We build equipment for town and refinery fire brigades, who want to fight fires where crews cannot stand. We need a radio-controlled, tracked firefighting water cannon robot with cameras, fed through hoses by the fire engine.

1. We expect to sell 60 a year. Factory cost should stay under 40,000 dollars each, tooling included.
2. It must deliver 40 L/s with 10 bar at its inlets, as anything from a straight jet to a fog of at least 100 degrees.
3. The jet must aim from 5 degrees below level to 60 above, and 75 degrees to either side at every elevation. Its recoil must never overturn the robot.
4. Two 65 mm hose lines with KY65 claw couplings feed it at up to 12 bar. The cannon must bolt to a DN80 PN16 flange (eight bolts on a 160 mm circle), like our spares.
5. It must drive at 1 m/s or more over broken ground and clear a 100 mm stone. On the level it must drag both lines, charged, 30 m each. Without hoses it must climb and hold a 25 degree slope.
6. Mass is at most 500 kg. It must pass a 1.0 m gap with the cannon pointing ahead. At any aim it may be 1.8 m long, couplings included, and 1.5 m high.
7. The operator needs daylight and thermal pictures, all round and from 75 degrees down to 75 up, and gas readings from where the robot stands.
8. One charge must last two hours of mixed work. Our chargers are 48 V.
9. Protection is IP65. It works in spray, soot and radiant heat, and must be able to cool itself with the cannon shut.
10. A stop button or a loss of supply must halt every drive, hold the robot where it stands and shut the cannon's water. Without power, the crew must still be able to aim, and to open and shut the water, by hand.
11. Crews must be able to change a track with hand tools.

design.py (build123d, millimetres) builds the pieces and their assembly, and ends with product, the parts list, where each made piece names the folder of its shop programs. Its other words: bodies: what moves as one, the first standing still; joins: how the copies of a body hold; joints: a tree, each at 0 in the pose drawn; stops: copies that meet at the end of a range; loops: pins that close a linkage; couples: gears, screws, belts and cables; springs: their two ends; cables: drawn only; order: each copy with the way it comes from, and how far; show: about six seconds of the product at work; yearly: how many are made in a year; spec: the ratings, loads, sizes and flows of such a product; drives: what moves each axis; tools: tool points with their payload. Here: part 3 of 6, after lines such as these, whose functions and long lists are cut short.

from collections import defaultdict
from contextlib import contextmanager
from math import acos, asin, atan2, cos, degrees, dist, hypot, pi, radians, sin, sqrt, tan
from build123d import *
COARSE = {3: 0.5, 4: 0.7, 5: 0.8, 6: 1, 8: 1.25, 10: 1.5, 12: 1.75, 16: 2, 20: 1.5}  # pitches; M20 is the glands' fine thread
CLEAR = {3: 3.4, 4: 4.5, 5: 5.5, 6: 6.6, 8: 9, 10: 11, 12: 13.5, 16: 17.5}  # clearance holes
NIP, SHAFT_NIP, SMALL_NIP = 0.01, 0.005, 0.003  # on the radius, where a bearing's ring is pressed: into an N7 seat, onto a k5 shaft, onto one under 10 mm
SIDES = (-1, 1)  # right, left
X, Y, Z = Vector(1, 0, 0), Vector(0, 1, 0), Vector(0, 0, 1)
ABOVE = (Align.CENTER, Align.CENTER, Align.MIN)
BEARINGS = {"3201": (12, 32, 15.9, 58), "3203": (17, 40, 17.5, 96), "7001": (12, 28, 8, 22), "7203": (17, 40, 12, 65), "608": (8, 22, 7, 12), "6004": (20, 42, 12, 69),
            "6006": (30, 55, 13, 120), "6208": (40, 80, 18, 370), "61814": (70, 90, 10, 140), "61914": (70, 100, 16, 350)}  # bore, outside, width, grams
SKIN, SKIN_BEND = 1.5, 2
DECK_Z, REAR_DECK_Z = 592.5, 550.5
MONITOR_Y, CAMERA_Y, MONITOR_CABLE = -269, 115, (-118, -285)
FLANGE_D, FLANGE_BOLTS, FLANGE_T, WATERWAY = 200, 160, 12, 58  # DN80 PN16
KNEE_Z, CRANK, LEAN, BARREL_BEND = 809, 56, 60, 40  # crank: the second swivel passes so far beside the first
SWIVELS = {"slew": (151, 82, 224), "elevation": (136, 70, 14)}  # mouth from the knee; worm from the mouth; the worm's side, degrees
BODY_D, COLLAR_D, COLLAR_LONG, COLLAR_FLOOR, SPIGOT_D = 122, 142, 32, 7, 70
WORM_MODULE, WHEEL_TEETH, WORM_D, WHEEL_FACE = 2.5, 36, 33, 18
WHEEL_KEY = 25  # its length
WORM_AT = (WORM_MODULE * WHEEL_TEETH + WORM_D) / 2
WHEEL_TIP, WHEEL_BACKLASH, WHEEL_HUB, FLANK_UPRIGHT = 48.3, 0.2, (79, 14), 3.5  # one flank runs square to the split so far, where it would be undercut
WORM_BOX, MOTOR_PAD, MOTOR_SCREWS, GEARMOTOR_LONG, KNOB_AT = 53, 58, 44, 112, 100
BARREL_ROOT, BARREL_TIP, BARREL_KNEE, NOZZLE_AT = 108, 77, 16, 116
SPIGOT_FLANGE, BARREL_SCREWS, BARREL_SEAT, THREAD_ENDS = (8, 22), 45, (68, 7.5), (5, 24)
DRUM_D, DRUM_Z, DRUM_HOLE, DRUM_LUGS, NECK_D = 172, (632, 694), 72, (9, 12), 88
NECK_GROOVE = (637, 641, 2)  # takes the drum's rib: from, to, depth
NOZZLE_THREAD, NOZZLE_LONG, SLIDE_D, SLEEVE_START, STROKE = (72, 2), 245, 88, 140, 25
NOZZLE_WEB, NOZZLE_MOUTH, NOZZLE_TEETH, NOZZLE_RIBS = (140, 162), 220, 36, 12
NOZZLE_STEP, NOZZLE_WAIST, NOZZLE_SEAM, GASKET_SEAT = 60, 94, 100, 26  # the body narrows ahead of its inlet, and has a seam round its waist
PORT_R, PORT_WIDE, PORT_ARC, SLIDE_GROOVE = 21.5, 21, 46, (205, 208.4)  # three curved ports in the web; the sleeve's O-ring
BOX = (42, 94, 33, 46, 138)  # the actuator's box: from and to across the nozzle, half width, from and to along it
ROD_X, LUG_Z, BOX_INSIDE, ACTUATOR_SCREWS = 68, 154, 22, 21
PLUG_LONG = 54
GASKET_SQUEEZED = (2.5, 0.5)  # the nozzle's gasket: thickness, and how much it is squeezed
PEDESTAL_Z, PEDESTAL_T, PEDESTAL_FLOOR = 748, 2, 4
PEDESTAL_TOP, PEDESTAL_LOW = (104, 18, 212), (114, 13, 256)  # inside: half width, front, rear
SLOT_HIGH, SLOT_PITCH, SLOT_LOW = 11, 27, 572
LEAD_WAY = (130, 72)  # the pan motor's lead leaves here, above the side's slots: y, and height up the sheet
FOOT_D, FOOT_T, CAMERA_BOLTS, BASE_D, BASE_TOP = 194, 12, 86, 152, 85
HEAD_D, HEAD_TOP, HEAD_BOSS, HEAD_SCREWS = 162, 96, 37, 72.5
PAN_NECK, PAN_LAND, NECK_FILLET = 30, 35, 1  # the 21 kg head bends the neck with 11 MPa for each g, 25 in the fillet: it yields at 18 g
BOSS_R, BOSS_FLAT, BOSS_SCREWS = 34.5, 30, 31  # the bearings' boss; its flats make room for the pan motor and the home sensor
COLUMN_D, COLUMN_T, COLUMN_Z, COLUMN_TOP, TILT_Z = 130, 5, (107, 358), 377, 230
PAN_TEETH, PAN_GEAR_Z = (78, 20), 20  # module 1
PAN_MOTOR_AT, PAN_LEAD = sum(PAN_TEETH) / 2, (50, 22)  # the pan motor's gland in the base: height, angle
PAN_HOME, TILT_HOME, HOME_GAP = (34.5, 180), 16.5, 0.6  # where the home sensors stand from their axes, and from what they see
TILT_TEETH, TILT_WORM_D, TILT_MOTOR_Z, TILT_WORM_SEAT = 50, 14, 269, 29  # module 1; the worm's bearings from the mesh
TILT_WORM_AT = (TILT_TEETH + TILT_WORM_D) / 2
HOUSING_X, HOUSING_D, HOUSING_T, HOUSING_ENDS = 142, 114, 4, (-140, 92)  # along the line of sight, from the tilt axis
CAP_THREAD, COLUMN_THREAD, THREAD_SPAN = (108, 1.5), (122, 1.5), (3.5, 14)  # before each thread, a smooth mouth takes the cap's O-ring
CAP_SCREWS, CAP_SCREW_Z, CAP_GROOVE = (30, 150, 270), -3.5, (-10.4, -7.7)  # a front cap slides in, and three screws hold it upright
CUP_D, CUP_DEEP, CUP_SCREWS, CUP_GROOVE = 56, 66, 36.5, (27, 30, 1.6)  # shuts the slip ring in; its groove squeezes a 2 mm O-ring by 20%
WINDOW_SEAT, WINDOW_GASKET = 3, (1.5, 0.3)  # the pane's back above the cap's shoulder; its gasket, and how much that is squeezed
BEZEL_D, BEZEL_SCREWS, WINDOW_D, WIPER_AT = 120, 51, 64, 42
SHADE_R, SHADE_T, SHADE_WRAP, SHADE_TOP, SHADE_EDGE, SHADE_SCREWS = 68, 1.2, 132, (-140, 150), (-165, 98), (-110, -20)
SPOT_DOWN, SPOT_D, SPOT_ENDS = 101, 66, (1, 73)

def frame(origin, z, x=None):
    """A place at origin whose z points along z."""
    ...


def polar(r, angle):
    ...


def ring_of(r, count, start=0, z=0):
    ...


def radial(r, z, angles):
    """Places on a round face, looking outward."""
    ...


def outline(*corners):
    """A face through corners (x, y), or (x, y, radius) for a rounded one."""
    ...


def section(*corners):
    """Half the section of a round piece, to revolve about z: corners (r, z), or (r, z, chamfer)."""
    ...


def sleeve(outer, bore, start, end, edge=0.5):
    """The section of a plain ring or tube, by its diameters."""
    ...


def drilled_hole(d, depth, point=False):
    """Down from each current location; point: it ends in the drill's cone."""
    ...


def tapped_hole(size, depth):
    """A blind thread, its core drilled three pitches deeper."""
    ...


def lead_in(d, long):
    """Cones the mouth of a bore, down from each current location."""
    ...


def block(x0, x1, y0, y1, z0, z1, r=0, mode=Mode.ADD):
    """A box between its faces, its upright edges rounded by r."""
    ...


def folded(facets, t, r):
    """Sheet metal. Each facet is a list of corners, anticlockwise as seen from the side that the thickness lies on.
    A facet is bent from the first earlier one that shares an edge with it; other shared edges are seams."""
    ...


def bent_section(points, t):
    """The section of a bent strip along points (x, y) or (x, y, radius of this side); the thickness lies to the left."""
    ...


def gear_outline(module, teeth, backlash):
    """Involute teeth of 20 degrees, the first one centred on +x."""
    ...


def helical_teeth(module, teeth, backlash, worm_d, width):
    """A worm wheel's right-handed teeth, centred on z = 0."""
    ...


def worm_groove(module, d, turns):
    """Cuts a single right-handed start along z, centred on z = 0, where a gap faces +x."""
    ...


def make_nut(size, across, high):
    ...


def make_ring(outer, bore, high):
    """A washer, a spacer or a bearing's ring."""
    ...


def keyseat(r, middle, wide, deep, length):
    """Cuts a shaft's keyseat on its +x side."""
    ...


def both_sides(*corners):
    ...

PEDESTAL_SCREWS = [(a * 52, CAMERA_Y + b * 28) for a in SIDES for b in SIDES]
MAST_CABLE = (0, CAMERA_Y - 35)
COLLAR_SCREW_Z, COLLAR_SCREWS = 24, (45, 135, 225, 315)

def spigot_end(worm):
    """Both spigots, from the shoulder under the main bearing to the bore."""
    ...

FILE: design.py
def make_elevation_spigot():
    worm, (near, far) = SWIVELS["elevation"][1], SPIGOT_FLANGE
    with BuildPart() as spigot:
        revolve(section((WATERWAY / 2, -far - 7, 0.5), (33.95, -far - 7, 0.5), (33.95, -far - 5), (32, -far - 5), (32, -far - 1.6), (33.95, -far - 1.6), (33.95, -far), (55, -far, 2), (55, -near, 0.5), (39, -near), *spigot_end(worm)), Axis.Z)
        keyseat(SPIGOT_D / 2, worm, 5, 3, WHEEL_KEY)
        with Locations(ring_of(BARREL_SCREWS, 6, 30, -near)):
            drilled_hole(CLEAR[6], far - near)
            drilled_hole(11, 6.5)
    return spigot.part


def make_swivel_collar():
    """Holds the main bearing in the body against the water's thrust."""
    with BuildPart() as collar:
        revolve(section((NECK_D / 2 + 0.5, -COLLAR_FLOOR), (COLLAR_D / 2 - 7, -COLLAR_FLOOR), (COLLAR_D / 2, 2), (COLLAR_D / 2, COLLAR_LONG, 1), (BODY_D / 2 + 0.1, COLLAR_LONG, 1), (BODY_D / 2 + 0.1, 0), (NECK_D / 2 + 0.5, 0)), Axis.Z)
        with Locations(radial(COLLAR_D / 2, COLLAR_SCREW_Z, COLLAR_SCREWS)):
            drilled_hole(CLEAR[6], 12)
            drilled_hole(11, 5)
    return collar.part


def wheel_spacer(name):
    with BuildPart() as spacer:
        revolve(sleeve(78, SPIGOT_D + 0.2, 16, SWIVELS[name][1] - 14), Axis.Z)
    return spacer.part


def make_slew_spacer():
    return wheel_spacer("slew")


def make_elevation_spacer():
    return wheel_spacer("elevation")


def wheel_gap(z):
    """The gap after the first tooth, so far from the wheel's split: its involute flanks and its root follow the worm's thread round the throat."""
    pitch, worm = WORM_MODULE * WHEEL_TEETH / 2, WORM_D / 2
    base, root, top = pitch * cos(radians(20)), WORM_AT - sqrt((worm + 1.25 * WORM_MODULE) ** 2 - z ** 2), WHEEL_TIP + 0.5
    involute = lambda r: tan(acos(base / r)) - acos(base / r)
    thread_at = lambda s, z: s * (pi * WORM_MODULE / 4 + WHEEL_BACKLASH / 2 - (hypot(worm, z) - worm) * tan(radians(20))) + WORM_MODULE / 2 * atan2(z, worm)
    angle = lambda s, r: 180 / WHEEL_TEETH + degrees(thread_at(s, max(z, FLANK_UPRIGHT) if s > 0 else z) / pitch + s * (involute(r) - involute(pitch)))
    foot = root + 0.7
    a, b = ([polar(r, angle(s, r)) for r in (foot, (foot + top) / 2, top)] for s in SIDES)
    floor = polar(root, sum(angle(s, foot) for s in SIDES) / 2)
    return Wire([Edge.make_three_point_arc(*a), Edge.make_line(a[2], b[2]), Edge.make_three_point_arc(*b[::-1]), Edge.make_three_point_arc(b[0], floor, a[0])]).moved(Pos(0, 0, z))


def wheel_section():
    bore, (hub, long), half, dish = SPIGOT_D / 2 + 0.04, WHEEL_HUB, WHEEL_FACE / 2, WORM_D / 2 - WORM_MODULE
    brim = sqrt(dish ** 2 - (WORM_AT - WHEEL_TIP) ** 2)
    return section((bore, 0), (WORM_AT - dish, 0), (WHEEL_TIP, brim), (WHEEL_TIP, half), (hub / 2, half), (hub / 2, long, 0.5), (bore, long, 0.5))


def make_monitor_wheel():
    """Two of these, back to back on one key, wrap the worm and meet it along lines: 104 N m press the flanks with 350 MPa (ISO 14521), of the 425 that phosphor bronze bears."""
    # Split in its middle so that the throat can be milled, where a gear house would sink a hob of the worm's size in
    with BuildPart() as wheel:
        revolve(wheel_section(), Axis.Z)
        gap = Solid.make_loft([wheel_gap(z) for z in (-0.1, 1.5, FLANK_UPRIGHT, 5, 7, WHEEL_FACE / 2 + 0.1)])
        with PolarLocations(0, WHEEL_TEETH):
            add(gap, mode=Mode.SUBTRACT)
        block(0, SPIGOT_D / 2 + 2.3, -2.5, 2.5, 0, WHEEL_HUB[1], mode=Mode.SUBTRACT)
    return wheel.part


WORM_JOURNALS = [(6 + SHAFT_NIP, -46, -37), (8.5 + SHAFT_NIP, 38, 50)]  # radius, from, to: ground after hardening
WORM_PROFILE = [(0, -KNOB_AT), (5, -KNOB_AT, 0.5), (5, -72), (5.9, -72), (5.9, -46), *[(WORM_JOURNALS[0][0], z) for z in WORM_JOURNALS[0][1:]], (8.5, -37), (8.5, -33), (11.5, -30), (11.5, -23), (WORM_D / 2 + WORM_MODULE, -19), (WORM_D / 2 + WORM_MODULE, 19),
                (11.5, 23), (11.5, 38), WORM_JOURNALS[1][:2], (*WORM_JOURNALS[1][::2], 0.5), (0, 50)]


def make_monitor_worm():
    with BuildPart() as worm:
        revolve(section(*WORM_PROFILE), Axis.Z)
        worm_groove(WORM_MODULE, WORM_D, 4)
        with Locations((0, 0, 50)):
            drilled_hole(8, 15, point=True)
        with BuildSketch(Plane.XY.offset(50)):
            RegularPolygon(4.03, 6, major_radius=False)
        extrude(amount=-11, mode=Mode.SUBTRACT)
        block(4, 6, -5, 5, -KNOB_AT, -KNOB_AT + 20, mode=Mode.SUBTRACT)  # flat for the knob's set screw
    return worm.part


def make_gearmotor_case():
    with BuildPart() as case:
        block(-MOTOR_PAD / 2, MOTOR_PAD / 2, -MOTOR_PAD / 2, MOTOR_PAD / 2, 0, 7, 6)
        with BuildSketch(Plane.XZ):
            add(outline((0, -2), (19.95, -2), (19.95, 0), (26, 0), (26, 16), (28, 18), (28, 49), (27, 49), (27, 50.5), (28, 50.5), (28, GEARMOTOR_LONG, 20), (0, GEARMOTOR_LONG)))
        revolve(axis=Axis.Z)
        revolve(section((0, -3), (5.2, -3), (5.2, -0.1), (11.3, -0.1), (11.3, 20), (0, 20)), Axis.Z, mode=Mode.SUBTRACT)
        with Locations((0, 0, 7)), GridLocations(MOTOR_SCREWS, MOTOR_SCREWS, 2, 2):
            drilled_hole(CLEAR[5], 7)
            with Locations((0, 0, GEARMOTOR_LONG)):
                drilled_hole(9, GEARMOTOR_LONG)
    return case.part


def make_gearmotor_shaft():
    with BuildPart() as shaft:
        revolve(section((0, -2), (5, -2), (5, 0), (11.2, 0), (11.2, 19.9), (0, 19.9)), Axis.Z)
        with BuildSketch(Plane.XY.offset(-2)):
            RegularPolygon(4, 6, major_radius=False)
        extrude(amount=-11)
    return shaft.part


def make_grease_nipple():
    with BuildPart() as nipple:
        add(make_nut(2, 7, 3))
        revolve(section((1, -5.5), (3, -5.5, 0.5), (3, 0), (2.2, 0), (2.2, 6), (3.25, 8), (2.2, 10.5), (1, 10.5)), Axis.Z)
    return nipple.part

def make_hand_knob():
    with BuildPart() as knob:
        revolve(section((5.02, -1), (6.2, -1), (6.2, -19), (8.5, -19, 0.5), (8.5, 0), (11, 0, 1), (11, 18), (27, 22), (33, 22, 2), (33, 36, 4), (24, 36), (20, 32), (0, 32), (0, 26), (5.02, 26)), Axis.Z)
        with PolarLocations(39, 6):
            Hole(9)
        with Locations(frame((11, 0, 14), X)):
            drilled_hole(5, 8)
    return knob.part


def make_pressure_gauge():
    with BuildPart() as gauge:
        revolve(section((0, -9), (5, -9), (5, 0), (8, 0), (8, 9), (19, 11), (19, 28), (21, 28), (21, 34, 1), (18, 34), (18, 33), (0, 33)), Axis.Z)
    return gauge.part


def make_drum_half():
    """Hides the slack of the monitor's cable; two of these close round the neck."""
    low, high = (z - DECK_Z for z in DRUM_Z)
    r, grip = DRUM_D / 2, NECK_D / 2 - 0.04
    with BuildPart() as half:
        revolve(section((grip, low), (r - 2, low, 4), (r - 2, high - 12), (r, high - 12), (r, high, 2), (r - 5, high), (r - 5, low + 3, 3), (NECK_D / 2 + 4, low + 3), (NECK_D / 2 + 4, low + 14), (grip, low + 14)), Axis.Z, 180)
        revolve(sleeve(NECK_D + 2, NECK_D - 2 * NECK_GROOVE[2] + 0.6, NECK_GROOVE[0] - DECK_Z + 0.25, NECK_GROOVE[1] - DECK_Z - 0.25), Axis.Z, 180)
        for s, long in zip(SIDES, DRUM_LUGS):
            with Locations((s * (r + 3.5), 0)):
                block(-6.5, 6.5, -long, long, high - 14, high, 3)
        block(-2 * r, 2 * r, -r, 0.2, 0, 2 * high, mode=Mode.SUBTRACT)
        for s, d, long in zip(SIDES, (CLEAR[4], 3.3), DRUM_LUGS):
            with Locations(frame((s * (r + 4), long, high - 7), Y)):
                drilled_hole(d, long)
        with Locations(radial(r, low + 11, [DRUM_HOLE])):
            drilled_hole(12, 8)
    return half.part


def make_cord_grip():
    with BuildPart() as grip:
        revolve(section((4, -5), (6.04, -5, 0.5), (6.04, 0), (8, 0), (8, 4, 1), (4, 4)), Axis.Z)
    return grip.part


def make_tapping_screw():
    with BuildPart() as screw:
        revolve(section((0, -19), (2.1, -19, 0.8), (2.1, 0), (4, 0), (4, 3.1, 1), (0, 3.1)), Axis.Z)
    return screw.part


OUTLET = Pos(0, 0, BARREL_KNEE) * Rot(0, BARREL_BEND, 0) * Pos(0, 0, NOZZLE_AT)  # in the barrel: where the nozzle begins
BARREL_ROWS = [(0, 0, 0, BARREL_ROOT), (2, 18, 8, 105), (15, 37, 22, 94), (33, 56, 35, 86), (54, 80, BARREL_BEND, 81)]  # x, z, tilt, diameter
PLUG = frame((-35, -4, 65), (1, 0, 1), (1, 0, -1))  # the in-line plug on the barrel; its x points at the wall
CLIP_AT, CLIP_POST, BARREL_LEAD_IN = 13, 11, 1.5
CLIP_HOLE = PLUG * frame((CLIP_POST, 0, CLIP_AT), -X)


def barrel_tube(bore=None):
    """Lofted through circles round the bend, and on to the outlet."""
    rows = [(Plane(Pos(x, 0, z) * Rot(0, tilt, 0)), d) for x, z, tilt, d in BARREL_ROWS] + [(Plane(OUTLET), BARREL_TIP)]
    return Solid.make_loft([Wire([Edge.make_circle((bore or d) / 2, plane)]) for plane, d in rows])


def make_monitor_barrel():
    r = NOZZLE_THREAD[0] / 2
    with BuildPart() as barrel:
        add(barrel_tube())
        add(barrel_tube(WATERWAY), mode=Mode.SUBTRACT)
        add(Solid.revolve(section((WATERWAY / 2 + 0.5, 0), (r - 2, 0), (r - 2, THREAD_ENDS[0]), (r, THREAD_ENDS[0]), (r, THREAD_ENDS[1], 1.5), (WATERWAY / 2 + 0.5, THREAD_ENDS[1])), 360, Axis.Z).moved(OUTLET))
        with Locations(frame((0, 0, 0), -Z)):
            drilled_hole(*BARREL_SEAT)
            lead_in(BARREL_SEAT[0], BARREL_LEAD_IN)
            with PolarLocations(BARREL_SCREWS, 6, 30):
                tapped_hole(6, 10)
        with Locations(CLIP_HOLE):
            tapped_hole(4, 8)
    return barrel.part


BOX_SCREWS = [(y, z) for y in (-14, 14) for z in (65, 77)]


def nozzle_section():
    r, (back, front), (a, b) = SLIDE_D / 2 - 0.05, NOZZLE_WEB, SLIDE_GROOVE
    waist, bore = NOZZLE_WAIST / 2, WATERWAY / 2 + 0.5  # the bore is the barrel's, so its shoulder backs the gasket's whole width
    return section((NOZZLE_THREAD[0] / 2, 0), (39, 0), (50, 18), (50, NOZZLE_STEP), (waist, NOZZLE_STEP + 3), (waist, NOZZLE_SEAM), (waist - 1.5, NOZZLE_SEAM), (waist - 1.5, NOZZLE_SEAM + 2), (waist, NOZZLE_SEAM + 2),
                   (waist, 133), (r, 136), (r, a), (r - 1.95, a), (r - 1.95, b), (r, b), (r, NOZZLE_MOUTH, 1.5), (39, NOZZLE_MOUTH), (35, NOZZLE_MOUTH - 4),
                   (35, front), (0, front), (0, back), (bore, back), (bore, GASKET_SEAT), (37, GASKET_SEAT), (37, 21), (NOZZLE_THREAD[0] / 2, 21))


def make_nozzle_body():
    back, front = NOZZLE_WEB
    with BuildPart() as body:
        revolve(nozzle_section(), Axis.Z)
        Hole(6)
        with BuildSketch(Plane.XY.offset(front)):
            with PolarLocations(0, 3, 60):
                SlotArc(Edge.make_three_point_arc(*(polar(PORT_R, k * PORT_ARC / 2) for k in (-1, 0, 1))), PORT_WIDE)
        extrude(amount=back - front - 1, mode=Mode.SUBTRACT)
        block(BOX[0], 60, -40, 40, BOX[3] - 1, BOX[4] + 1, mode=Mode.SUBTRACT)  # seat of the actuator's box
        with Locations([frame((BOX[0], y, z), X) for y, z in BOX_SCREWS]):
            tapped_hole(5, 7)
    return body.part


def make_nozzle_gasket():
    return make_ring(73, WATERWAY + 2, GASKET_SQUEEZED[0])


BAFFLE_Z, STEM_THREAD = NOZZLE_MOUTH + 2, (NOZZLE_WEB[0] + 0.5, NOZZLE_WEB[1] - 3.5)


def make_baffle_stem():
    front = NOZZLE_WEB[1]
    with BuildPart() as stem:
        revolve(section((0, STEM_THREAD[0]), (6, STEM_THREAD[0], 1), (6, STEM_THREAD[1]), (4.7, STEM_THREAD[1]), (4.7, front), (9, front, 0.5), (9, BAFFLE_Z, 0.5), (0, BAFFLE_Z)), Axis.Z)
        with Locations((0, 0, BAFFLE_Z)):
            tapped_hole(8, 16)
        with Locations(frame((10, 0, BAFFLE_Z - 35), X)):
            drilled_hole(5, 20)  # tommy bar
    return stem.part


def make_nozzle_baffle():
    """Its cone leaves 1150 mm2 open: 40 L/s at 38 m/s with 1.0 MPa at the inlets, as a fog of 120 degrees until the sleeve slides over it."""
    with BuildPart() as baffle:
        revolve(section((9.05, -5), (24, -5), (38, 3), (38, 9, 1), (CLEAR[8] / 2, 9), (CLEAR[8] / 2, 0), (9.05, 0)), Axis.Z)
    return baffle.part


SLEEVE_PROFILE = [(SLIDE_D / 2, SLEEVE_START, 1), (50, SLEEVE_START), (54, SLEEVE_START + 6), (54, 174), (66, 180), (70, 186), (72, 222), (77, 226), (77, NOZZLE_LONG, 1), (68, NOZZLE_LONG), (68, 237), (SLIDE_D / 2, NOZZLE_MOUTH + 3)]
FLUTE_D, FLUTE_AT, FLUTE_ARC, FLUTE_END, TOOTH_GAP, TOOTH_HIGH = 16, 72, 10, 221, 6, 8


def make_nozzle_sleeve():
    # Straight milled teeth and ribs on the head
    with BuildPart() as pattern:
        revolve(section(*SLEEVE_PROFILE), Axis.Z)
        with BuildSketch(Plane.XY.offset(FLUTE_END)):
            with PolarLocations(0, NOZZLE_RIBS, 180 / NOZZLE_RIBS):
                SlotArc(Edge.make_three_point_arc(*(polar(FLUTE_AT, k * FLUTE_ARC / 2) for k in (-1, 0, 1))), FLUTE_D)
        extrude(amount=-50, mode=Mode.SUBTRACT)
        with BuildSketch(Plane.XY.offset(NOZZLE_LONG)):
            with PolarLocations(73, NOZZLE_TEETH):
                Rectangle(20, TOOTH_GAP)
        extrude(amount=-TOOTH_HIGH, mode=Mode.SUBTRACT)
        with Locations(frame((54, 0, LUG_Z), X)):
            drilled_hole(8, 12)
    return pattern.part


def make_sleeve_lug():
    with BuildPart() as lug:
        revolve(section((0, -9.7), (4, -9.7, 0.6), (4, -1.7), (3.1, -1.7), (3.1, 0), (8, 0), (8, 24, 1), (0, 24)), Axis.Z)
        with Locations(frame((9, 0, ROD_X - 54), X)):
            drilled_hole(CLEAR[6], 18)
    return lug.part


BOX_WALL = 6
COVER_SCREWS = [(s * (BOX[2] - 6), z) for s in SIDES for z in (BOX[3] + 20, BOX[4] - 6)] + [(s * 10, BOX[3] + 6) for s in SIDES]


def box_outline(inset=0):
    """Seen on its cover: x runs across the nozzle, y along it."""
    half, start, end = BOX[2] - inset, BOX[3] + inset, BOX[4] - inset
    return outline((-half, end, 4), (-half, start + 16, 6), (-half + 18, start, 6), (half - 18, start, 6), (half, start + 16, 6), (half, end, 4))


BOX_HIGH = BOX[1] - BOX[0] - 3
BOX_GLAND = frame((0, BOX[3], ROD_X - BOX[0]), -Y)
LEDGE_OUT, LEDGE_HIGH = 46, 40  # a lower part along the box's side
LEDGE_CAP, LEDGE_SCREW = frame((BOX[2], BOX[3], ROD_X - BOX[0]), -Y), Pos((BOX[2] + LEDGE_OUT) / 2, BOX[4] - 14, LEDGE_HIGH)


def ledge_outline():
    return outline((0, BOX[3]), (LEDGE_OUT, BOX[3], 2), (LEDGE_OUT, BOX[4], 4), (0, BOX[4]))


def make_actuator_box():
    """A guard only: the actuator is sealed itself, and spray drains out beside its rod."""
    with BuildPart() as box:
        extrude(box_outline(), BOX_HIGH)
        extrude(ledge_outline(), LEDGE_HIGH)
        block(-BOX_INSIDE, BOX_INSIDE, BOX[3] + 11, BOX[4] - BOX_WALL, 5, BOX_HIGH, 6, Mode.SUBTRACT)
        block(-6, 6, BOX[4] - BOX_WALL - 1, BOX[4] + 1, ROD_X - BOX[0] - 7, BOX_HIGH, mode=Mode.SUBTRACT)  # way for the rod
        with Locations([(y, z, 5) for y, z in BOX_SCREWS]):
            drilled_hole(CLEAR[5], 5)
        with Locations([(y, z, BOX_HIGH) for y, z in COVER_SCREWS]):
            tapped_hole(4, 8)
        with Locations(LEDGE_SCREW):
            tapped_hole(4, 10)
        with Locations(LEDGE_CAP):
            tapped_hole(8, 10)
        with Locations([frame((s * ACTUATOR_SCREWS / 2, BOX[4], ROD_X - BOX[0]), Y) for s in SIDES]):
            drilled_hole(CLEAR[4], BOX_WALL)
        with Locations(BOX_GLAND):
            drilled_hole(10, 11)  # M10 x 1
    return box.part


def make_box_cap():
    with BuildPart() as cap:
        revolve(section((0, -8), (4, -8, 0.6), (4, 0), (12, 0), (12, 10, 1.5), (0, 10)), Axis.Z)
    return cap.part


def make_actuator_cover():
    with BuildPart() as cover:
        extrude(box_outline(), 3)
        with Locations(COVER_SCREWS):
            Hole(CLEAR[4] / 2)
    return cover.part


def make_actuator_case():
    """Along the nozzle, from the box's end wall."""
    with BuildPart() as case:
        block(-14, 16, -15.5, 15.5, -68, 0, 4)
        drilled_hole(10.1, 60)
        with GridLocations(0, ACTUATOR_SCREWS, 1, 2):
            drilled_hole(4, 8)
    return case.part


def make_actuator_rod():
    shoulder = LUG_Z - 8 - BOX[4] + BOX_WALL
    with BuildPart() as rod:
        revolve(section((0, -60), (5, -60), (5, shoulder), (3, shoulder), (3, shoulder + 23, 0.5), (0, shoulder + 23)), Axis.Z)
    return rod.part


def make_inline_plug():
    with BuildPart() as plug:
        revolve(section((0, 0), (4, 0), (6, 8), (8, 8), (8, 18), (6.5, 18), (6.5, 32), (8, 32), (8, 44), (6, 44), (4, PLUG_LONG), (0, PLUG_LONG)), Axis.Z)
    return plug.part


def make_plug_clip():
    with BuildPart() as clip:
        with Locations(frame((0, 0, 0), X)):
            add(Solid.revolve(section((0, 8.5), (3.5, 8.5), (3.5, CLIP_POST), (2, CLIP_POST), (2, CLIP_POST + 7, 0.4), (0, CLIP_POST + 7)), 360, Axis.Z))
        revolve(sleeve(19, 16, -4, 4, 0.3), Axis.Z)
    return clip.part


# ---------------------------------------------------------------- pedestal and camera

PEDESTAL_FOOT = REAR_DECK_Z + SKIN


def pedestal_corners(end):
    """The left side's front (1) or rear (2) edge: its lower and upper corner."""
    return (PEDESTAL_LOW[0], PEDESTAL_LOW[end], PEDESTAL_FOOT + 0.5), (PEDESTAL_TOP[0], PEDESTAL_TOP[end], PEDESTAL_Z - PEDESTAL_T)


def slots(plane, middle, long, count):
    with BuildSketch(plane) as vents:
        with Locations([(middle, (SLOT_LOW + k * SLOT_PITCH - plane.origin.Z) / plane.y_dir.Z) for k in range(count)]):
            Rectangle(long, SLOT_HIGH)
    extrude(vents.sketch, 2 * PEDESTAL_T, both=True, mode=Mode.SUBTRACT)


def make_pedestal_hood():
    (front_low, front_top), (rear_low, rear_top) = pedestal_corners(1), pedestal_corners(2)
    with BuildPart() as pedestal:
        add(folded([both_sides(front_top, rear_top), both_sides(front_low, front_top), both_sides(rear_top, rear_low)], PEDESTAL_T, 2))
        slots(Plane((0, *front_low[1:]), X, X.cross(Vector(0, *front_top[1:]) - Vector(0, *front_low[1:]))), 0, 184, 4)
        with Locations((0, CAMERA_Y, PEDESTAL_Z)):
            drilled_hole(140, PEDESTAL_T)
            with PolarLocations(CAMERA_BOLTS, 4, 45):
                drilled_hole(CLEAR[8], PEDESTAL_T)
    return pedestal.part


def side_plane(s):
    low, top = (Vector(s * x, 0, z) for x, _, z in pedestal_corners(1))
    return Plane(low, Y, Y.cross(top - low))


def make_pedestal_side():
    (front_low, front_top), (rear_low, rear_top) = pedestal_corners(1), pedestal_corners(2)
    high = hypot(front_top[0] - front_low[0], front_top[2] - front_low[2])
    with BuildPart() as side:
        extrude(outline((front_low[1], 0), (rear_low[1], 0), (rear_top[1], high), (front_top[1], high)), PEDESTAL_T)
        for k in range(2):
            z = SLOT_LOW + k * SLOT_PITCH - front_low[2]
            block(45, 224, z - SLOT_HIGH / 2, z + SLOT_HIGH / 2, 0, PEDESTAL_T, mode=Mode.SUBTRACT)
        with Locations((*LEAD_WAY, PEDESTAL_T)):
            drilled_hole(9, PEDESTAL_T)  # takes a bush on the left; on the right it is one more vent
    return side.part


DETECTOR_Y = CAMERA_Y + 15


def make_pedestal_floor():
    with BuildPart() as floor:
        block(0.3 - PEDESTAL_LOW[0], PEDESTAL_LOW[0] - 0.3, PEDESTAL_LOW[1] + 0.2, PEDESTAL_LOW[2] - 0.9, 0, PEDESTAL_FLOOR)
        for d, spots in ((CLEAR[8], PEDESTAL_SCREWS), (40, [MAST_CABLE]), (3, [(s * 32, DETECTOR_Y) for s in SIDES])):
            with Locations(spots):
                Hole(d / 2)
    return floor.part


def make_pedestal_ring():
    with BuildPart() as ring:
        add(make_ring(186, 140, 8))
        with PolarLocations(CAMERA_BOLTS, 4, 45):
            Hole(4)
    return ring.part


def make_gas_detector():
    with BuildPart() as detector:
        block(-25, 25, -22, 22, 0, 62, 4)
        block(-38, 38, -8, 8, 0, 3, 3)
        with GridLocations(64, 0, 2, 1):
            Hole(CLEAR[3] / 2)
    return detector.part


BASE_SEALS = (FOOT_T + 2.8, BASE_TOP - 2.5)


def base_spigot(start, end, seal):
    """Enters the base's bore; its groove squeezes a 2 mm O-ring by 20%."""
    r, root = BASE_D / 2 - 7.1, BASE_D / 2 - 8.6
    return [(r, *start), (r, seal - 1.35), (root, seal - 1.35), (root, seal + 1.35), (r, seal + 1.35), (r, *end)]


def make_camera_foot():
    with BuildPart() as foot:
        revolve(section((11.1, 0, 0.5), (FOOT_D / 2, 0, 1), (FOOT_D / 2, FOOT_T, 1), *base_spigot((FOOT_T,), (FOOT_T + 5.5, 0.5), BASE_SEALS[0]), (64, FOOT_T + 5.5), (62, FOOT_T), (26, FOOT_T), (23, 6), (11.1, 6)), Axis.Z)
        with PolarLocations(CAMERA_BOLTS, 4, 45):
            Hole(CLEAR[8] / 2)
        with PolarLocations(17.5, 3):
            Hole(1.5)
        with Locations([frame(p.position, -Z) for p in ring_of(CUP_SCREWS, 4, 45)]):
            tapped_hole(4, 6.5)
    return foot.part


def cup_section():
    r = CUP_D / 2
    return section((r - 4, 0, 0.5), (CUP_SCREWS + 5.5, 0, 0.5), (CUP_SCREWS + 5.5, -5, 0.5), (r, -5), (r, -CUP_DEEP, 1), (0, -CUP_DEEP), (0, 8 - CUP_DEEP), (r - 4, 8 - CUP_DEEP))


def make_slip_ring_cup():
    inner, outer, deep = CUP_GROOVE
    with BuildPart() as cup:
        revolve(cup_section(), Axis.Z)
        revolve(section((inner, 0), (outer, 0), (outer, -deep), (inner, -deep)), Axis.Z, mode=Mode.SUBTRACT)
        Hole(10)  # M20 x 1.5
        with PolarLocations(CUP_SCREWS, 4, 45):
            Hole(CLEAR[4] / 2)
    return cup.part


BASE_GLAND = radial(BASE_D / 2, PAN_LEAD[0], PAN_LEAD[1:])[0]


def make_camera_base():
    with BuildPart() as base:
        revolve(section((BASE_D / 2 - 7, FOOT_T, 0.5), (FOOT_D / 2, FOOT_T, 1), (FOOT_D / 2, 2 * FOOT_T, 1), (BASE_D / 2, 2 * FOOT_T), (BASE_D / 2, BASE_TOP, 0.3), (BASE_D / 2 - 7, BASE_TOP, 0.5)), Axis.Z)
        with PolarLocations(CAMERA_BOLTS, 4, 45):
            Hole(CLEAR[8] / 2)
        with Locations(ring_of(HEAD_SCREWS, 6, 30, BASE_TOP)):
            tapped_hole(4, 8)
        with Locations(BASE_GLAND):
            drilled_hole(10, 9)  # M10 x 1
    return base.part


PAN_WIDE, PAN_SEAT = BEARINGS["6006"][2], BEARINGS["6006"][1] / 2 - NIP
PAN_SHOULDER, PAN_SEAL = HEAD_TOP - 10, (PAN_LAND, 47, 7)
PAN_BEARINGS = (HEAD_BOSS, PAN_SHOULDER - PAN_WIDE)


def pan_head_section():
    seal, floor = PAN_SEAL[1] / 2, HEAD_TOP - PAN_SEAL[2] - 0.5
    return section((PAN_SEAT, HEAD_BOSS, 0.5), (BOSS_R, HEAD_BOSS, 0.5), (BOSS_R, BASE_TOP - 5), *base_spigot((BASE_TOP - 5, 0.5), (BASE_TOP,), BASE_SEALS[1]), (HEAD_D / 2, BASE_TOP, 1), (HEAD_D / 2, HEAD_TOP, 1.5),
                   (seal, HEAD_TOP, 0.5), (seal, floor), (seal - 1.5, floor), (seal - 1.5, PAN_SHOULDER + 0.5), (PAN_SEAT - 2.5, PAN_SHOULDER + 0.5), (PAN_SEAT - 2.5, PAN_SHOULDER), (PAN_SEAT, PAN_SHOULDER))


def make_pan_head():
    with BuildPart() as head:
        revolve(pan_head_section(), Axis.Z)
        with PolarLocations(0, 2):
            block(BOSS_FLAT, BOSS_R + 1, -BOSS_R, BOSS_R, HEAD_BOSS, BASE_TOP - 5, mode=Mode.SUBTRACT)
        with PolarLocations(HEAD_SCREWS, 6, 30):
            Hole(CLEAR[4] / 2)
        with Locations([frame(p.position, -Z) for p in ring_of(BOSS_SCREWS, 6, 30, HEAD_BOSS)]):
            tapped_hole(3, 7)
    return head.part


def make_pan_spacer():
    with BuildPart() as spacer:
        revolve(sleeve(54.8, 49, PAN_BEARINGS[0] + PAN_WIDE, PAN_BEARINGS[1]), Axis.Z)
    return spacer.part


def make_pan_plate():
    """Holds the lower bearing in, and carries the pan motor and the home sensor."""
    with BuildPart() as plate:
        with BuildSketch():
            Circle(BOSS_R + 1)
            add(outline((0, -19), (PAN_MOTOR_AT + 16, -19, 8), (PAN_MOTOR_AT + 16, 19, 8), (0, 19)))
            with Locations(polar(*PAN_HOME)):
                Circle(8)
                Circle(2.5, mode=Mode.SUBTRACT)  # M5 x 0.5
            Circle(PAN_SEAT - 3, mode=Mode.SUBTRACT)
            with PolarLocations(BOSS_SCREWS, 6, 30):
                Circle(CLEAR[3] / 2, mode=Mode.SUBTRACT)
            with Locations((PAN_MOTOR_AT, 0)):
                Circle(7.1, mode=Mode.SUBTRACT)
                with GridLocations(0, 27, 1, 2):
                    Circle(CLEAR[3] / 2, mode=Mode.SUBTRACT)
        extrude(amount=-3)
    return plate.part


STOOL_SCREWS = [(s * 15, -5) for s in SIDES]


def make_pan_spindle():
    floor, inner = COLUMN_Z[0] + 3, COLUMN_D / 2 - COLUMN_T - 0.1
    neck, land = PAN_NECK / 2 + SHAFT_NIP, PAN_LAND / 2
    with BuildPart() as spindle:
        revolve(section((6.5, 12, 0.5), (9.99, 12, 0.5), (9.99, 14.7), (9.5, 14.7), (9.5, 16), (9.99, 16), (9.99, HEAD_BOSS + 0.5), (neck, HEAD_BOSS + 0.5, 1), (neck, PAN_SHOULDER), (land, PAN_SHOULDER, 0.5), (land, HEAD_TOP + 1),
                        (COLUMN_D / 2, HEAD_TOP + 1, 0.5), (COLUMN_D / 2, COLUMN_Z[0]), (inner, COLUMN_Z[0]), (inner, floor, 0.5), (6.5, floor, 1)), Axis.Z)
        steps = spindle.edges().filter_by(GeomType.CIRCLE).filter_by(lambda e: any(dist((e.radius, e.arc_center.Z), root) < 0.01 for root in ((neck, PAN_SHOULDER), (land, HEAD_TOP + 1))))
        fillet(steps, NECK_FILLET)
        block(9, 11, -6, 6, 17, 27, mode=Mode.SUBTRACT)  # flat for the gear's set screw
        with Locations([(x, y, floor) for x, y in STOOL_SCREWS]):
            tapped_hole(5, 7)
    return spindle.part


def make_pan_gear():
    with BuildPart() as gear:
        extrude(gear_outline(1, PAN_TEETH[0], 0.1), 6)
        revolve(section((0, -8), (17, -8, 0.5), (17, 3), (18, 3), (18, 13, 0.3), (0, 13)), Axis.Z)
        Hole(10)
        with Locations(frame((17, 0, -4), X)):
            drilled_hole(4, 9)
        with Locations(polar(*PAN_HOME)):
            Hole(1.5)  # the head of its screw passes the home sensor once a turn
    return gear.part


def make_home_sensor():
    with BuildPart() as sensor:
        revolve(sleeve(5, 0, 0, 20, 0.3), Axis.Z)
    return sensor.part


def make_pan_pinion():
    with BuildPart() as pinion:
        extrude(gear_outline(1, PAN_TEETH[1], 0.1), 7)
        revolve(section((0, -8), (8, -8, 0.5), (8, 0), (0, 0)), Axis.Z)
        Hole(3)
        with Locations(frame((8, 0, -4), X)):
            drilled_hole(4, 7)
    return pinion.part


def make_pan_motor_case():
    with BuildPart() as case:
        revolve(section((3.1, -2), (7, -2), (7, 0), (18, 0), (18, 42, 1), (0, 42), (0, 10), (3.1, 10)), Axis.Z)
        with Locations([frame((0, s * 13.5, 0), -Z) for s in SIDES]):
            drilled_hole(3, 6)
    return case.part


def d_shaft(d, start, end):
    with BuildPart() as shaft:
        revolve(sleeve(d - 0.02, 0, start, end, 0.3), Axis.Z)
        block(d / 2 - 0.5, d, -d, d, *((end - 15, end) if abs(end) > abs(start) else (start, start + 15)), mode=Mode.SUBTRACT)
    return shaft.part


def make_pan_motor_shaft():
    return d_shaft(6, -21, 10)


def make_slip_ring_stator():
    with BuildPart() as stator:
        revolve(section((0, -34), (11, -34), (11, -2.5), (22, -2.5), (22, 0), (11, 0), (11, 6), (6.5, 6), (6.5, -28), (0, -28)), Axis.Z)
        with PolarLocations(17.5, 3):
            Hole(CLEAR[3] / 2)
    return stator.part


def make_slip_ring_rotor():
    with BuildPart() as rotor:
        revolve(section((0, -28), (6.45, -28), (6.45, 11), (6.54, 11), (6.54, 22, 0.5), (0, 22)), Axis.Z)
    return rotor.part


def threaded_mouth(size, z, way, inner):
    """The inside of a tube's end at z, from the mouth in."""
    r, (start, end) = size[0] / 2, (z + way * depth for depth in THREAD_SPAN)
    return [(r + 0.5, z, 0.4), (r + 0.5, start), (r, start), (r, end), (inner, end)]


def make_camera_column():
    inner, (low, high) = COLUMN_D / 2 - COLUMN_T, COLUMN_Z
    with BuildPart() as column:
        revolve(section((inner, low), (COLUMN_D / 2, low), (COLUMN_D / 2, high, 0.3), *threaded_mouth(COLUMN_THREAD, high, -1, inner)), Axis.Z)
        with Locations([frame((s * COLUMN_D / 2, 0, TILT_Z), X * s) for s in SIDES]):
            drilled_hole(52, 14)
            drilled_hole(62, 3)
    return column.part


def threaded_cap(d, high, thread_d, skin=4):
    """Its shoulder lies on z = 0, its thread points to -z; the thread's relief is the O-ring's groove."""
    r = thread_d / 2
    with BuildPart() as cap:
        revolve(section((r - 7, -12), (r, -12, 1), (r, -3), (r - 1.2, -3), (r - 1.2, 0), (d / 2, 0, 0.5), (d / 2, high, 1.5), (0, high), (0, high - skin), (r - 7, high - skin)), Axis.Z)
        with Locations(ring_of(r - 3, 2, 0, high)):
            drilled_hole(4, 5, point=True)  # for a pin spanner; the thread runs in anti-seize paste
    return cap.part


def make_column_cap():
    return threaded_cap(COLUMN_D + 6, COLUMN_TOP - COLUMN_Z[1], COLUMN_THREAD[0])


def make_rear_cap():
    return threaded_cap(HOUSING_D, 10, CAP_THREAD[0])


TILT_BEARING, BOSS_END, HUB_ENDS_X, LEAD_HOLE = 54, 73, (66, 92), frame((10, 0, 36), X)


def make_tilt_boss():
    with BuildPart() as boss:
        revolve(section((18, TILT_BEARING - 5), (25.97, TILT_BEARING - 5, 0.8), (25.97, 62), (30.5, 62), (30.5, BOSS_END, 1), (21 - NIP, BOSS_END, 0.5), (21 - NIP, TILT_BEARING), (18, TILT_BEARING)), Axis.Z)
    return boss.part


def make_tilt_shaft():
    end = HUB_ENDS_X[1]
    with BuildPart() as shaft:
        revolve(sleeve(19.97, 10, -end, end), Axis.Z)
        for x, z in ((10, -80), (-10, -10), (10, 80)):
            block(x - 1, x + 1, -6, 6, z - 5, z + 5, mode=Mode.SUBTRACT)  # flats for set screws
        with Locations(LEAD_HOLE):
            drilled_hole(9, 8)  # the leads come up here
    return shaft.part


def make_lead_bush():
    with BuildPart() as bush:
        revolve(section((3.9, -5, 0.2), (4.52, -5, 0.2), (4.52, 0), (6, 0), (6, 1.5, 0.5), (3.9, 1.5, 0.7)), Axis.Z)
    return bush.part


def make_housing_hub():
    start, end = HUB_ENDS_X
    with BuildPart() as hub:
        revolve(section((10, start, 0.3), (12.5, start, 0.8), (12.5, BOSS_END + 2), (19.9, BOSS_END + 2, 0.5), (19.9, end, 0.5), (10, end, 0.5)), Axis.Z)
        with Locations(frame((20, 0, 80), X)):
            drilled_hole(6, 12)
    return hub.part


HOME_TRACK = (6, 2.5)


def make_tilt_wheel():
    """The groove lies before the home sensor on one side of level only, so that homing always turns the short way."""
    with BuildPart() as wheel:
        add(helical_teeth(1, TILT_TEETH, 0.1, TILT_WORM_D, 8))
        revolve(section((0, -16), (16, -16, 0.5), (16, -4), (0, -4)), Axis.Z)
        Hole(10)
        with Locations(frame((16, 0, -10), X)):
            drilled_hole(5, 8)
        with BuildSketch(Plane.XY.offset(4)):
            SlotArc(Edge.make_three_point_arc(*(polar(TILT_HOME, a) for a in (-90, 0, 90))), HOME_TRACK[0])
        extrude(amount=-HOME_TRACK[1], mode=Mode.SUBTRACT)
    return wheel.part


TILT_WORM_END, TILT_WORM_SCREW = TILT_WORM_SEAT + BEARINGS["608"][2], 23
TILT_WORM_HALF = [(TILT_WORM_D / 2 + 1, 9), (5.5, 11.5), (5.5, TILT_WORM_SEAT), (4 + SMALL_NIP, TILT_WORM_SEAT), (4 + SMALL_NIP, TILT_WORM_END, 0.4), (0, TILT_WORM_END)]
TILT_WORM_PROFILE = [(r, -z, *edge) for r, z, *edge in TILT_WORM_HALF[::-1]] + TILT_WORM_HALF


def make_tilt_worm():
    with BuildPart() as worm:
        revolve(section(*TILT_WORM_PROFILE), Axis.Z)
        with Locations(Rot(0, 0, 180)):
            worm_groove(1, TILT_WORM_D, 4)
        with Locations((0, 0, TILT_WORM_END)):
            drilled_hole(5, 22)  # for the motor's shaft
            drilled_hole(4.8, 23.5, point=True)
        with Locations(frame((5.5, 0, TILT_WORM_SCREW), X)):
            drilled_hole(3, 4.5)
    return worm.part


STOOL_HALF, STOOL_Y, STOOL_Z, STOOL_FOOT = 22, (-13, 11, 54), COLUMN_Z[0] + 3, 10  # its toe, face and back
WHEEL_ROOM, DRIVER_Z = (6, 27.5, 28, 5), 160  # the room's side, floor, half height and corners
SWITCH, SWITCH_SCREWS = (30, 44, 11), 52  # the cameras' Ethernet switch, on the stool's side
SWITCH_AT = frame((-STOOL_HALF, 28, DRIVER_Z), -X, -Y)
WORM_BORES = [(22, TILT_MOTOR_Z - TILT_Z + TILT_WORM_END), (17, TILT_MOTOR_Z - TILT_Z + TILT_WORM_END + 2)]


def make_tilt_stool():
    """Holds the worm between two bearings: 8 N m open the mesh by less than 0.05 mm. It is slid under its screws to set the backlash."""
    (toe, face, back), (side, floor, high, corner) = STOOL_Y, WHEEL_ROOM
    with BuildPart() as stool:
        block(-STOOL_HALF, STOOL_HALF, toe, back, STOOL_Z, STOOL_Z + STOOL_FOOT)
        block(-STOOL_HALF, STOOL_HALF, face, back, STOOL_Z, TILT_MOTOR_Z)
        with Locations(frame((0, floor, TILT_Z), -Y, X)):
            block(-2 * STOOL_HALF, side, -high, high, 0, floor, corner, Mode.SUBTRACT)
        with Locations((0, TILT_WORM_AT, TILT_MOTOR_Z)):
            drilled_hole(*WORM_BORES[0])
            drilled_hole(*WORM_BORES[1], point=True)
            lead_in(WORM_BORES[0][0], 0.5)
            with GridLocations(31, 31, 2, 2):
                tapped_hole(3, 6)
        for d, spots in ((CLEAR[5], STOOL_SCREWS), (13, [(0, 0)])):  # screws, and the way for the leads
            with Locations([(*at, STOOL_Z + STOOL_FOOT) for at in spots]):
                drilled_hole(d, STOOL_FOOT)
        with Locations([frame((0, face, DRIVER_Z + s * 20), -Y) for s in SIDES] + [SWITCH_AT * Pos(0, s * SWITCH_SCREWS / 2) for s in SIDES]):
            tapped_hole(3, 6)
        with Locations(frame((STOOL_HALF, TILT_HOME, TILT_Z), X)):
            drilled_hole(5, STOOL_HALF - side)  # M5 x 0.5
    return stool.part


def make_tilt_motor_case():
    with BuildPart() as case:
        with BuildSketch() as body:
            Rectangle(42.3, 42.3)
            chamfer(body.vertices(), 4)
        extrude(amount=-40)
        Cylinder(10.98, 2, align=ABOVE)
        with Locations((0, 0, 2)):
            drilled_hole(5.1, 30)
        with GridLocations(31, 31, 2, 2):
            Hole(CLEAR[3] / 2)
    return case.part


def make_tilt_motor_shaft():
    return d_shaft(5, -20, 24)


def make_tilt_driver():
    with BuildPart() as driver:
        block(-16, 16, -15, 15, 0, 10, 2)
        block(-5, 5, -24, 24, 0, 3, 2)
        with GridLocations(0, 40, 1, 2):
            Hole(CLEAR[3] / 2)
    return driver.part


def make_ethernet_switch():
    wide, long, high = SWITCH
    with BuildPart() as switch:
        block(-wide / 2, wide / 2, -long / 2, long / 2, 0, high, 2)
        block(-5, 5, -SWITCH_SCREWS / 2 - 4, SWITCH_SCREWS / 2 + 4, 0, 3, 2)
        with GridLocations(0, SWITCH_SCREWS, 1, 2):
            Hole(CLEAR[3] / 2)
    return switch.part


def housing(s):
    """z looks ahead and y is up; s is the side that it hangs on."""
    inner, (rear, front), r = HOUSING_D / 2 - HOUSING_T, HOUSING_ENDS, CAP_THREAD[0] / 2
    mouth = [(r + 0.5, front, 0.4), (r + 0.5, front - 6.2), (r, front - 7.2), (r, front - 13), (inner, front - 13)]  # the O-ring passes the screw holes unsqueezed
    with BuildPart() as tube:
        revolve(section((HOUSING_D / 2, rear, 0.3), (HOUSING_D / 2, front, 0.3), *mouth, *threaded_mouth(CAP_THREAD, rear, 1, inner)[::-1]), Axis.Z)
        with Locations(radial(HOUSING_D / 2, front + CAP_SCREW_Z, CAP_SCREWS)):
            drilled_hole(CLEAR[3], HOUSING_T)
        with Locations(frame((-s * HOUSING_D / 2, 0, 0), X * -s)):
            drilled_hole(40, 10)
        if s < 0:
            with Locations(frame((0, -HOUSING_D / 2, sum(SPOT_ENDS) / 2), -Y)):
                drilled_hole(12, 6)
    return tube.part


def make_daylight_housing():
    return housing(-1)


def make_thermal_housing():
    return housing(1)


CAP_FACE, SLED_SCREWS = 9, [(s * 14, -40) for s in SIDES]


def front_cap(wiper):
    """It goes in without turning, so that sled, camera and wiper stand upright in every housing."""
    r, floor, (a, b) = CAP_THREAD[0] / 2 - 0.05, WINDOW_SEAT - WINDOW_GASKET[0] + WINDOW_GASKET[1], CAP_GROOVE
    with BuildPart() as cap:
        revolve(section((28, -12), (r, -12, 0.5), (r, a), (r - 1.55, a), (r - 1.55, b), (r, b), (r, -6.5), (r + 0.5, -6), (r + 0.5, 0),
                        (BEZEL_D / 2, 0, 0.5), (BEZEL_D / 2, CAP_FACE, 0.5), (36.1, CAP_FACE), (36.1, floor), (28, floor)), Axis.Z)
        with Locations(radial(r + 0.5, CAP_SCREW_Z, CAP_SCREWS)):
            tapped_hole(3, 6.5)
        with Locations(ring_of(BEZEL_SCREWS - 3, 6, 0, CAP_FACE)):
            tapped_hole(4, 7)
        with Locations([frame((x, y, -12), -Z) for x, y in SLED_SCREWS]):
            tapped_hole(4, 7)
        if wiper:
            with Locations((0, WIPER_AT, CAP_FACE)):
                drilled_hole(8, 21)
    return cap.part


def make_daylight_cap():
    return front_cap(True)


def make_thermal_cap():
    return front_cap(False)

def bezel(wiper):
    with BuildPart() as ring:
        revolve(section((WINDOW_D / 2, 0), (BEZEL_D / 2 - 2, 0, 0.3), (BEZEL_D / 2 - 2, 6, 2), (WINDOW_D / 2, 6, 0.5)), Axis.Z)
        with Locations(ring_of(BEZEL_SCREWS - 3, 6, 0, 6)):
            drilled_hole(CLEAR[4], 6)
            drilled_hole(8, 3)
        if wiper:
            with Locations((0, WIPER_AT, 6)):
                drilled_hole(5, 6)
    return ring.part


def make_daylight_bezel():
    return bezel(True)


def make_thermal_bezel():
    return bezel(False)


def make_window_gasket():
    return make_ring(71, 57, WINDOW_GASKET[0])


def make_daylight_window():
    with BuildPart() as window:
        revolve(section((0, 0), (36, 0), (36, 6), (WINDOW_D / 2 - 0.2, 6), (WINDOW_D / 2 - 0.2, 12), (0, 12)), Axis.Z)
    return window.part


def make_thermal_window():
    with BuildPart() as window:
        Cylinder(36, 4.5, align=ABOVE)
    return window.part


def make_window_grid():
    with BuildPart() as grid:
        with BuildSketch():
            with GridLocations(14, 14, 4, 4):
                Rectangle(12, 12)
            Circle(30, mode=Mode.INTERSECT)
        openings = extrude(amount=1.5, mode=Mode.PRIVATE)
        Cylinder(35.8, 1.5, align=ABOVE)
        add(openings, mode=Mode.SUBTRACT)
    return grid.part


SLED_T, SLED_Y, CORE_SCREWS = 2, -26, (-50, -90)


def make_camera_sled():
    """From the front cap's inner face."""
    with BuildPart() as sled:
        extrude(Plane.ZY * bent_section([(-110, SLED_Y), (0, SLED_Y, 2 * SLED_T), (0, -46)][::-1], SLED_T), 20, both=True)
        with Locations([(x, y, 0) for x, y in SLED_SCREWS]):
            drilled_hole(CLEAR[4], SLED_T)
        with Locations([frame((0, SLED_Y, z), Y) for z in CORE_SCREWS]):
            drilled_hole(CLEAR[4], SLED_T)
    return sled.part


def camera_core(long, lens):
    with BuildPart() as core:
        block(-25, 25, SLED_Y, 26, -long, -30, 3)
        revolve(section((0, -30), (lens, -30), (lens, 8, 1), (lens - 4, 8), (lens - 7, 4), (0, 6)), Axis.Z)
        with Locations([frame((0, SLED_Y, z), -Y) for z in CORE_SCREWS]):
            drilled_hole(4, 8)
    return core.part


def make_daylight_core():
    return camera_core(125, 24)


def make_thermal_core():
    return camera_core(100, 21)


def make_wiper_motor():
    with BuildPart() as motor:
        revolve(section((0, -34), (8, -34), (8, 0), (4, 0), (4, 12), (2.05, 12), (2.05, -10), (0, -10)), Axis.Z)
    return motor.part


def make_wiper_shaft():
    with BuildPart() as shaft:
        revolve(sleeve(4, 0, -10, 34, 0.3), Axis.Z)
    return shaft.part


def make_wiper_arm():
    with BuildPart() as arm:
        with BuildSketch(Plane.XY.offset(2)):
            Circle(6)
            add(outline((-4, 0), (-2.5, -70, 2), (2.5, -70, 2), (4, 0)))
            Circle(1.96, mode=Mode.SUBTRACT)
        extrude(amount=5)
    return arm.part


def make_wiper_blade():
    """Its lip is drawn as it is before the pane bends it over."""
    with BuildPart() as blade:
        block(-1, 1, -68, -16, -0.5, 2)
    return blade.part


def make_sunshade():
    """Rolled, its ends cut on a slant."""
    half, (rear, front), (tail, brow) = SHADE_WRAP / 2, SHADE_TOP, SHADE_EDGE
    low = SHADE_R * cos(radians(half))
    arc = Edge.make_three_point_arc(*((*polar(SHADE_R, 90 + a), tail - 10) for a in (-half, 0, half)))
    slant = lambda y, top, edge: edge + (top - edge) * (y - low) / (SHADE_R - low)
    keep = Solid.extrude(Plane.YZ.offset(-100) * outline(*[(y, slant(y, *end)) for end, ys in (((rear, tail), (low - 1, SHADE_R + 1)), ((front, brow), (SHADE_R + 1, low - 1))) for y in ys]), X * 200)
    skin = Face.extrude(arc, Z * (front - tail + 20)).intersect(keep).faces()[0]
    with BuildPart() as shade:
        add(Solid.thicken(skin, SHADE_T if skin.normal_at().Y > 0 else -SHADE_T))
        with Locations([frame((0, SHADE_R + SHADE_T, z), Y) for z in SHADE_SCREWS]):
            drilled_hole(CLEAR[4], 3)
    return shade.part


def make_spot_lamp():
    rear, front = SPOT_ENDS
    with BuildPart() as lamp:
        revolve(section((0, rear), (SPOT_D / 2, rear, 2), (SPOT_D / 2, front, 2), (19, front, 1), (19, front - 8), (0, front - 8)), Axis.Z)
        with Locations(frame((0, 0, (rear + front) / 2), Y)):
            add(Solid.revolve(section((0, 20), (9, 20), (9, SPOT_DOWN - HOUSING_D / 2), (6, SPOT_DOWN - HOUSING_D / 2), (6, SPOT_DOWN - HOUSING_D / 2 + 5), (0, SPOT_DOWN - HOUSING_D / 2 + 5)), 360, Axis.Z))
        with Locations(ring_of(10, 3, 90, front - 8)):
            Sphere(7, mode=Mode.SUBTRACT)
    return lamp.part


def make_spot_lens():
    with BuildPart() as lens:
        Cylinder(19, 4, align=ABOVE)
    return lens.part


# ---------------------------------------------------------------- bill of materials and order of assembly

pieces, places, bodies = {}, defaultdict(list), defaultdict(list, hull=[])
joins, joints, loops, couples, drives, stops, springs, cables, order = [], [], [], [], [], [], [], [], [[]]
BLACK, RED, GREY, DARK = "#17191d paint", "#d81e14 paint", "#a9adb0 paint", "#3a3c40 paint"
S235, S355, DC01, ALU, STAINLESS = "mild steel S235", "structural steel S355", "steel DC01", "aluminium 6061-T6", "stainless steel 304"


def made(material, finish, *names, **more):
    for name in names:
        pieces[name] = {"folder": name.lower().replace(" ", "_"), "material": material, "finish": finish, **more}


def bought(name, sold_as, material, finish, grams=None, **more):
    pieces[name] = {"bought": sold_as, "material": material, "finish": finish, **({"grams": grams} if grams else {}), **more}
    return name


def thread(male, d, start, end, pitch=None):
    return {"male": male, "d": d, "pitch": pitch or COARSE[d], "from": list(start), "to": list(end)}


def tapped(d, depth, wheres, pitch=None):
    return [thread(False, d, w.position, (w * Pos(0, 0, -depth)).position, pitch) for w in wheres]


def way(where, along=Z):
    return [round(v, 6) + 0.0 for v in (where * Pos(along)).position - where.position]


def point(where, *at):
    return [round(v, 3) + 0.0 for v in (where * Pos(*at or (0, 0, 0))).position]


def place(piece, where=Pos(), body="hull"):
    places[piece].append(where)
    bodies[body].append(f"{piece}-{len(places[piece])}")
    return bodies[body][-1]


def put(copies, source, travel, **how):
    order[-1].append({"put": copies, "from": list(source), "travel": travel, **how})


def fit(piece, where=Pos(), body="hull", source=None, travel=150, to=(), **how):
    """Places a copy and puts it in, from its own +z unless another way is given; to: (copy, join) pairs."""
    copy = place(piece, where, body)
    if "path" in how or "in_place" in how:
        order[-1].append({"put": [copy], **how})
    else:
        put([copy], way(where) if source is None else source, travel, **how)
    joins.extend([copy, other, kind] for other, kind in to)
    return copy


# Every screw and threaded fitting is set in medium threadlocker, which also seals its thread
def screws(standard, size, length, wheres, body="hull", beside=None, reach=0):
    """beside: gives the way from which each is brought over its hole, where something stands above it."""
    name = f"{dict(ISO4762='Screw', ISO7380='Button screw', ISO4017='Bolt', ISO4026='Set screw')[standard]} M{size}x{length}"
    pieces[name] = {"bought": f"{standard} M{size}x{length}", "finish": "stainless steel"}
    ways = defaultdict(list)
    for where in wheres:
        ways[tuple(way(where)), beside and tuple(beside(where))].append(place(name, where, body))
    for (source, side), copies in ways.items():
        if side:
            order[-1].append({"put": copies, "path": [[v * (reach or length + 2) for v in source], list(side)]})
        else:
            put(copies, source, length + 5)
    return [copy for copies in ways.values() for copy in copies]


def o_ring(size, where, body="hull"):
    pieces[f"O-ring {size}"] = {"bought": f"ORING {size}", "material": "rubber EPDM", "finish": "black rubber"}
    fit(f"O-ring {size}", where, body, in_place="opened")


def cap_nuts(wheres, plate):
    """Seal-welded over holes, so that no water follows the screws in."""
    for where in wheres:
        fit("Cap nut", where, travel=20, to=[(plate, "weld")])


def bearing(size, where, inner_body, outer_body, source, shaft=None, seat=None):
    """shaft, seat: what a ring is pressed on or into; a ring without one slides on, and lies between two faces."""
    inner, outer = place(f"Bearing {size} inner", where, inner_body), place(f"Bearing {size} outer", where, outer_body)
    put([inner, outer], source, 150)
    joins.extend([ring, other, "press"] for ring, other in ((inner, shaft), (outer, seat)) if other)
    return inner, outer


def hinge(name, on, where, **more):
    joints.append({"name": name, "type": "hinge", "on": on, "moves": name, "at": point(where), "axis": way(where), **more})


@contextmanager
def aside(name, source=Z, travel=200, path=None, **how):
    """A sub-assembly, built on the bench and then put in whole."""
    order.append([])
    yield
    steps = order.pop()
    order[-1] += [{"group": name, "steps": steps}, {"put": ["@" + name], **({"path": path} if path else {"from": list(source), "travel": travel}), **how}]


def cable(d, *through, finish="black rubber"):
    """through: points on the hull, or (body, point)."""
    stations = [p if isinstance(p[0], str) else ("hull", p) for p in through]
    spots = [Vector(*p) for _, p in stations]
    ways = [((spots[min(k + 1, len(spots) - 1)] - p).normalized() if k < len(spots) - 1 else Vector()) + ((p - spots[k - 1]).normalized() if k else Vector()) for k, p in enumerate(spots)]
    cables.append({"d": d, "finish": finish, "through": [[body, list(p), [round(v, 3) for v in w.normalized()]] for (body, p), w in zip(stations, ways)]})
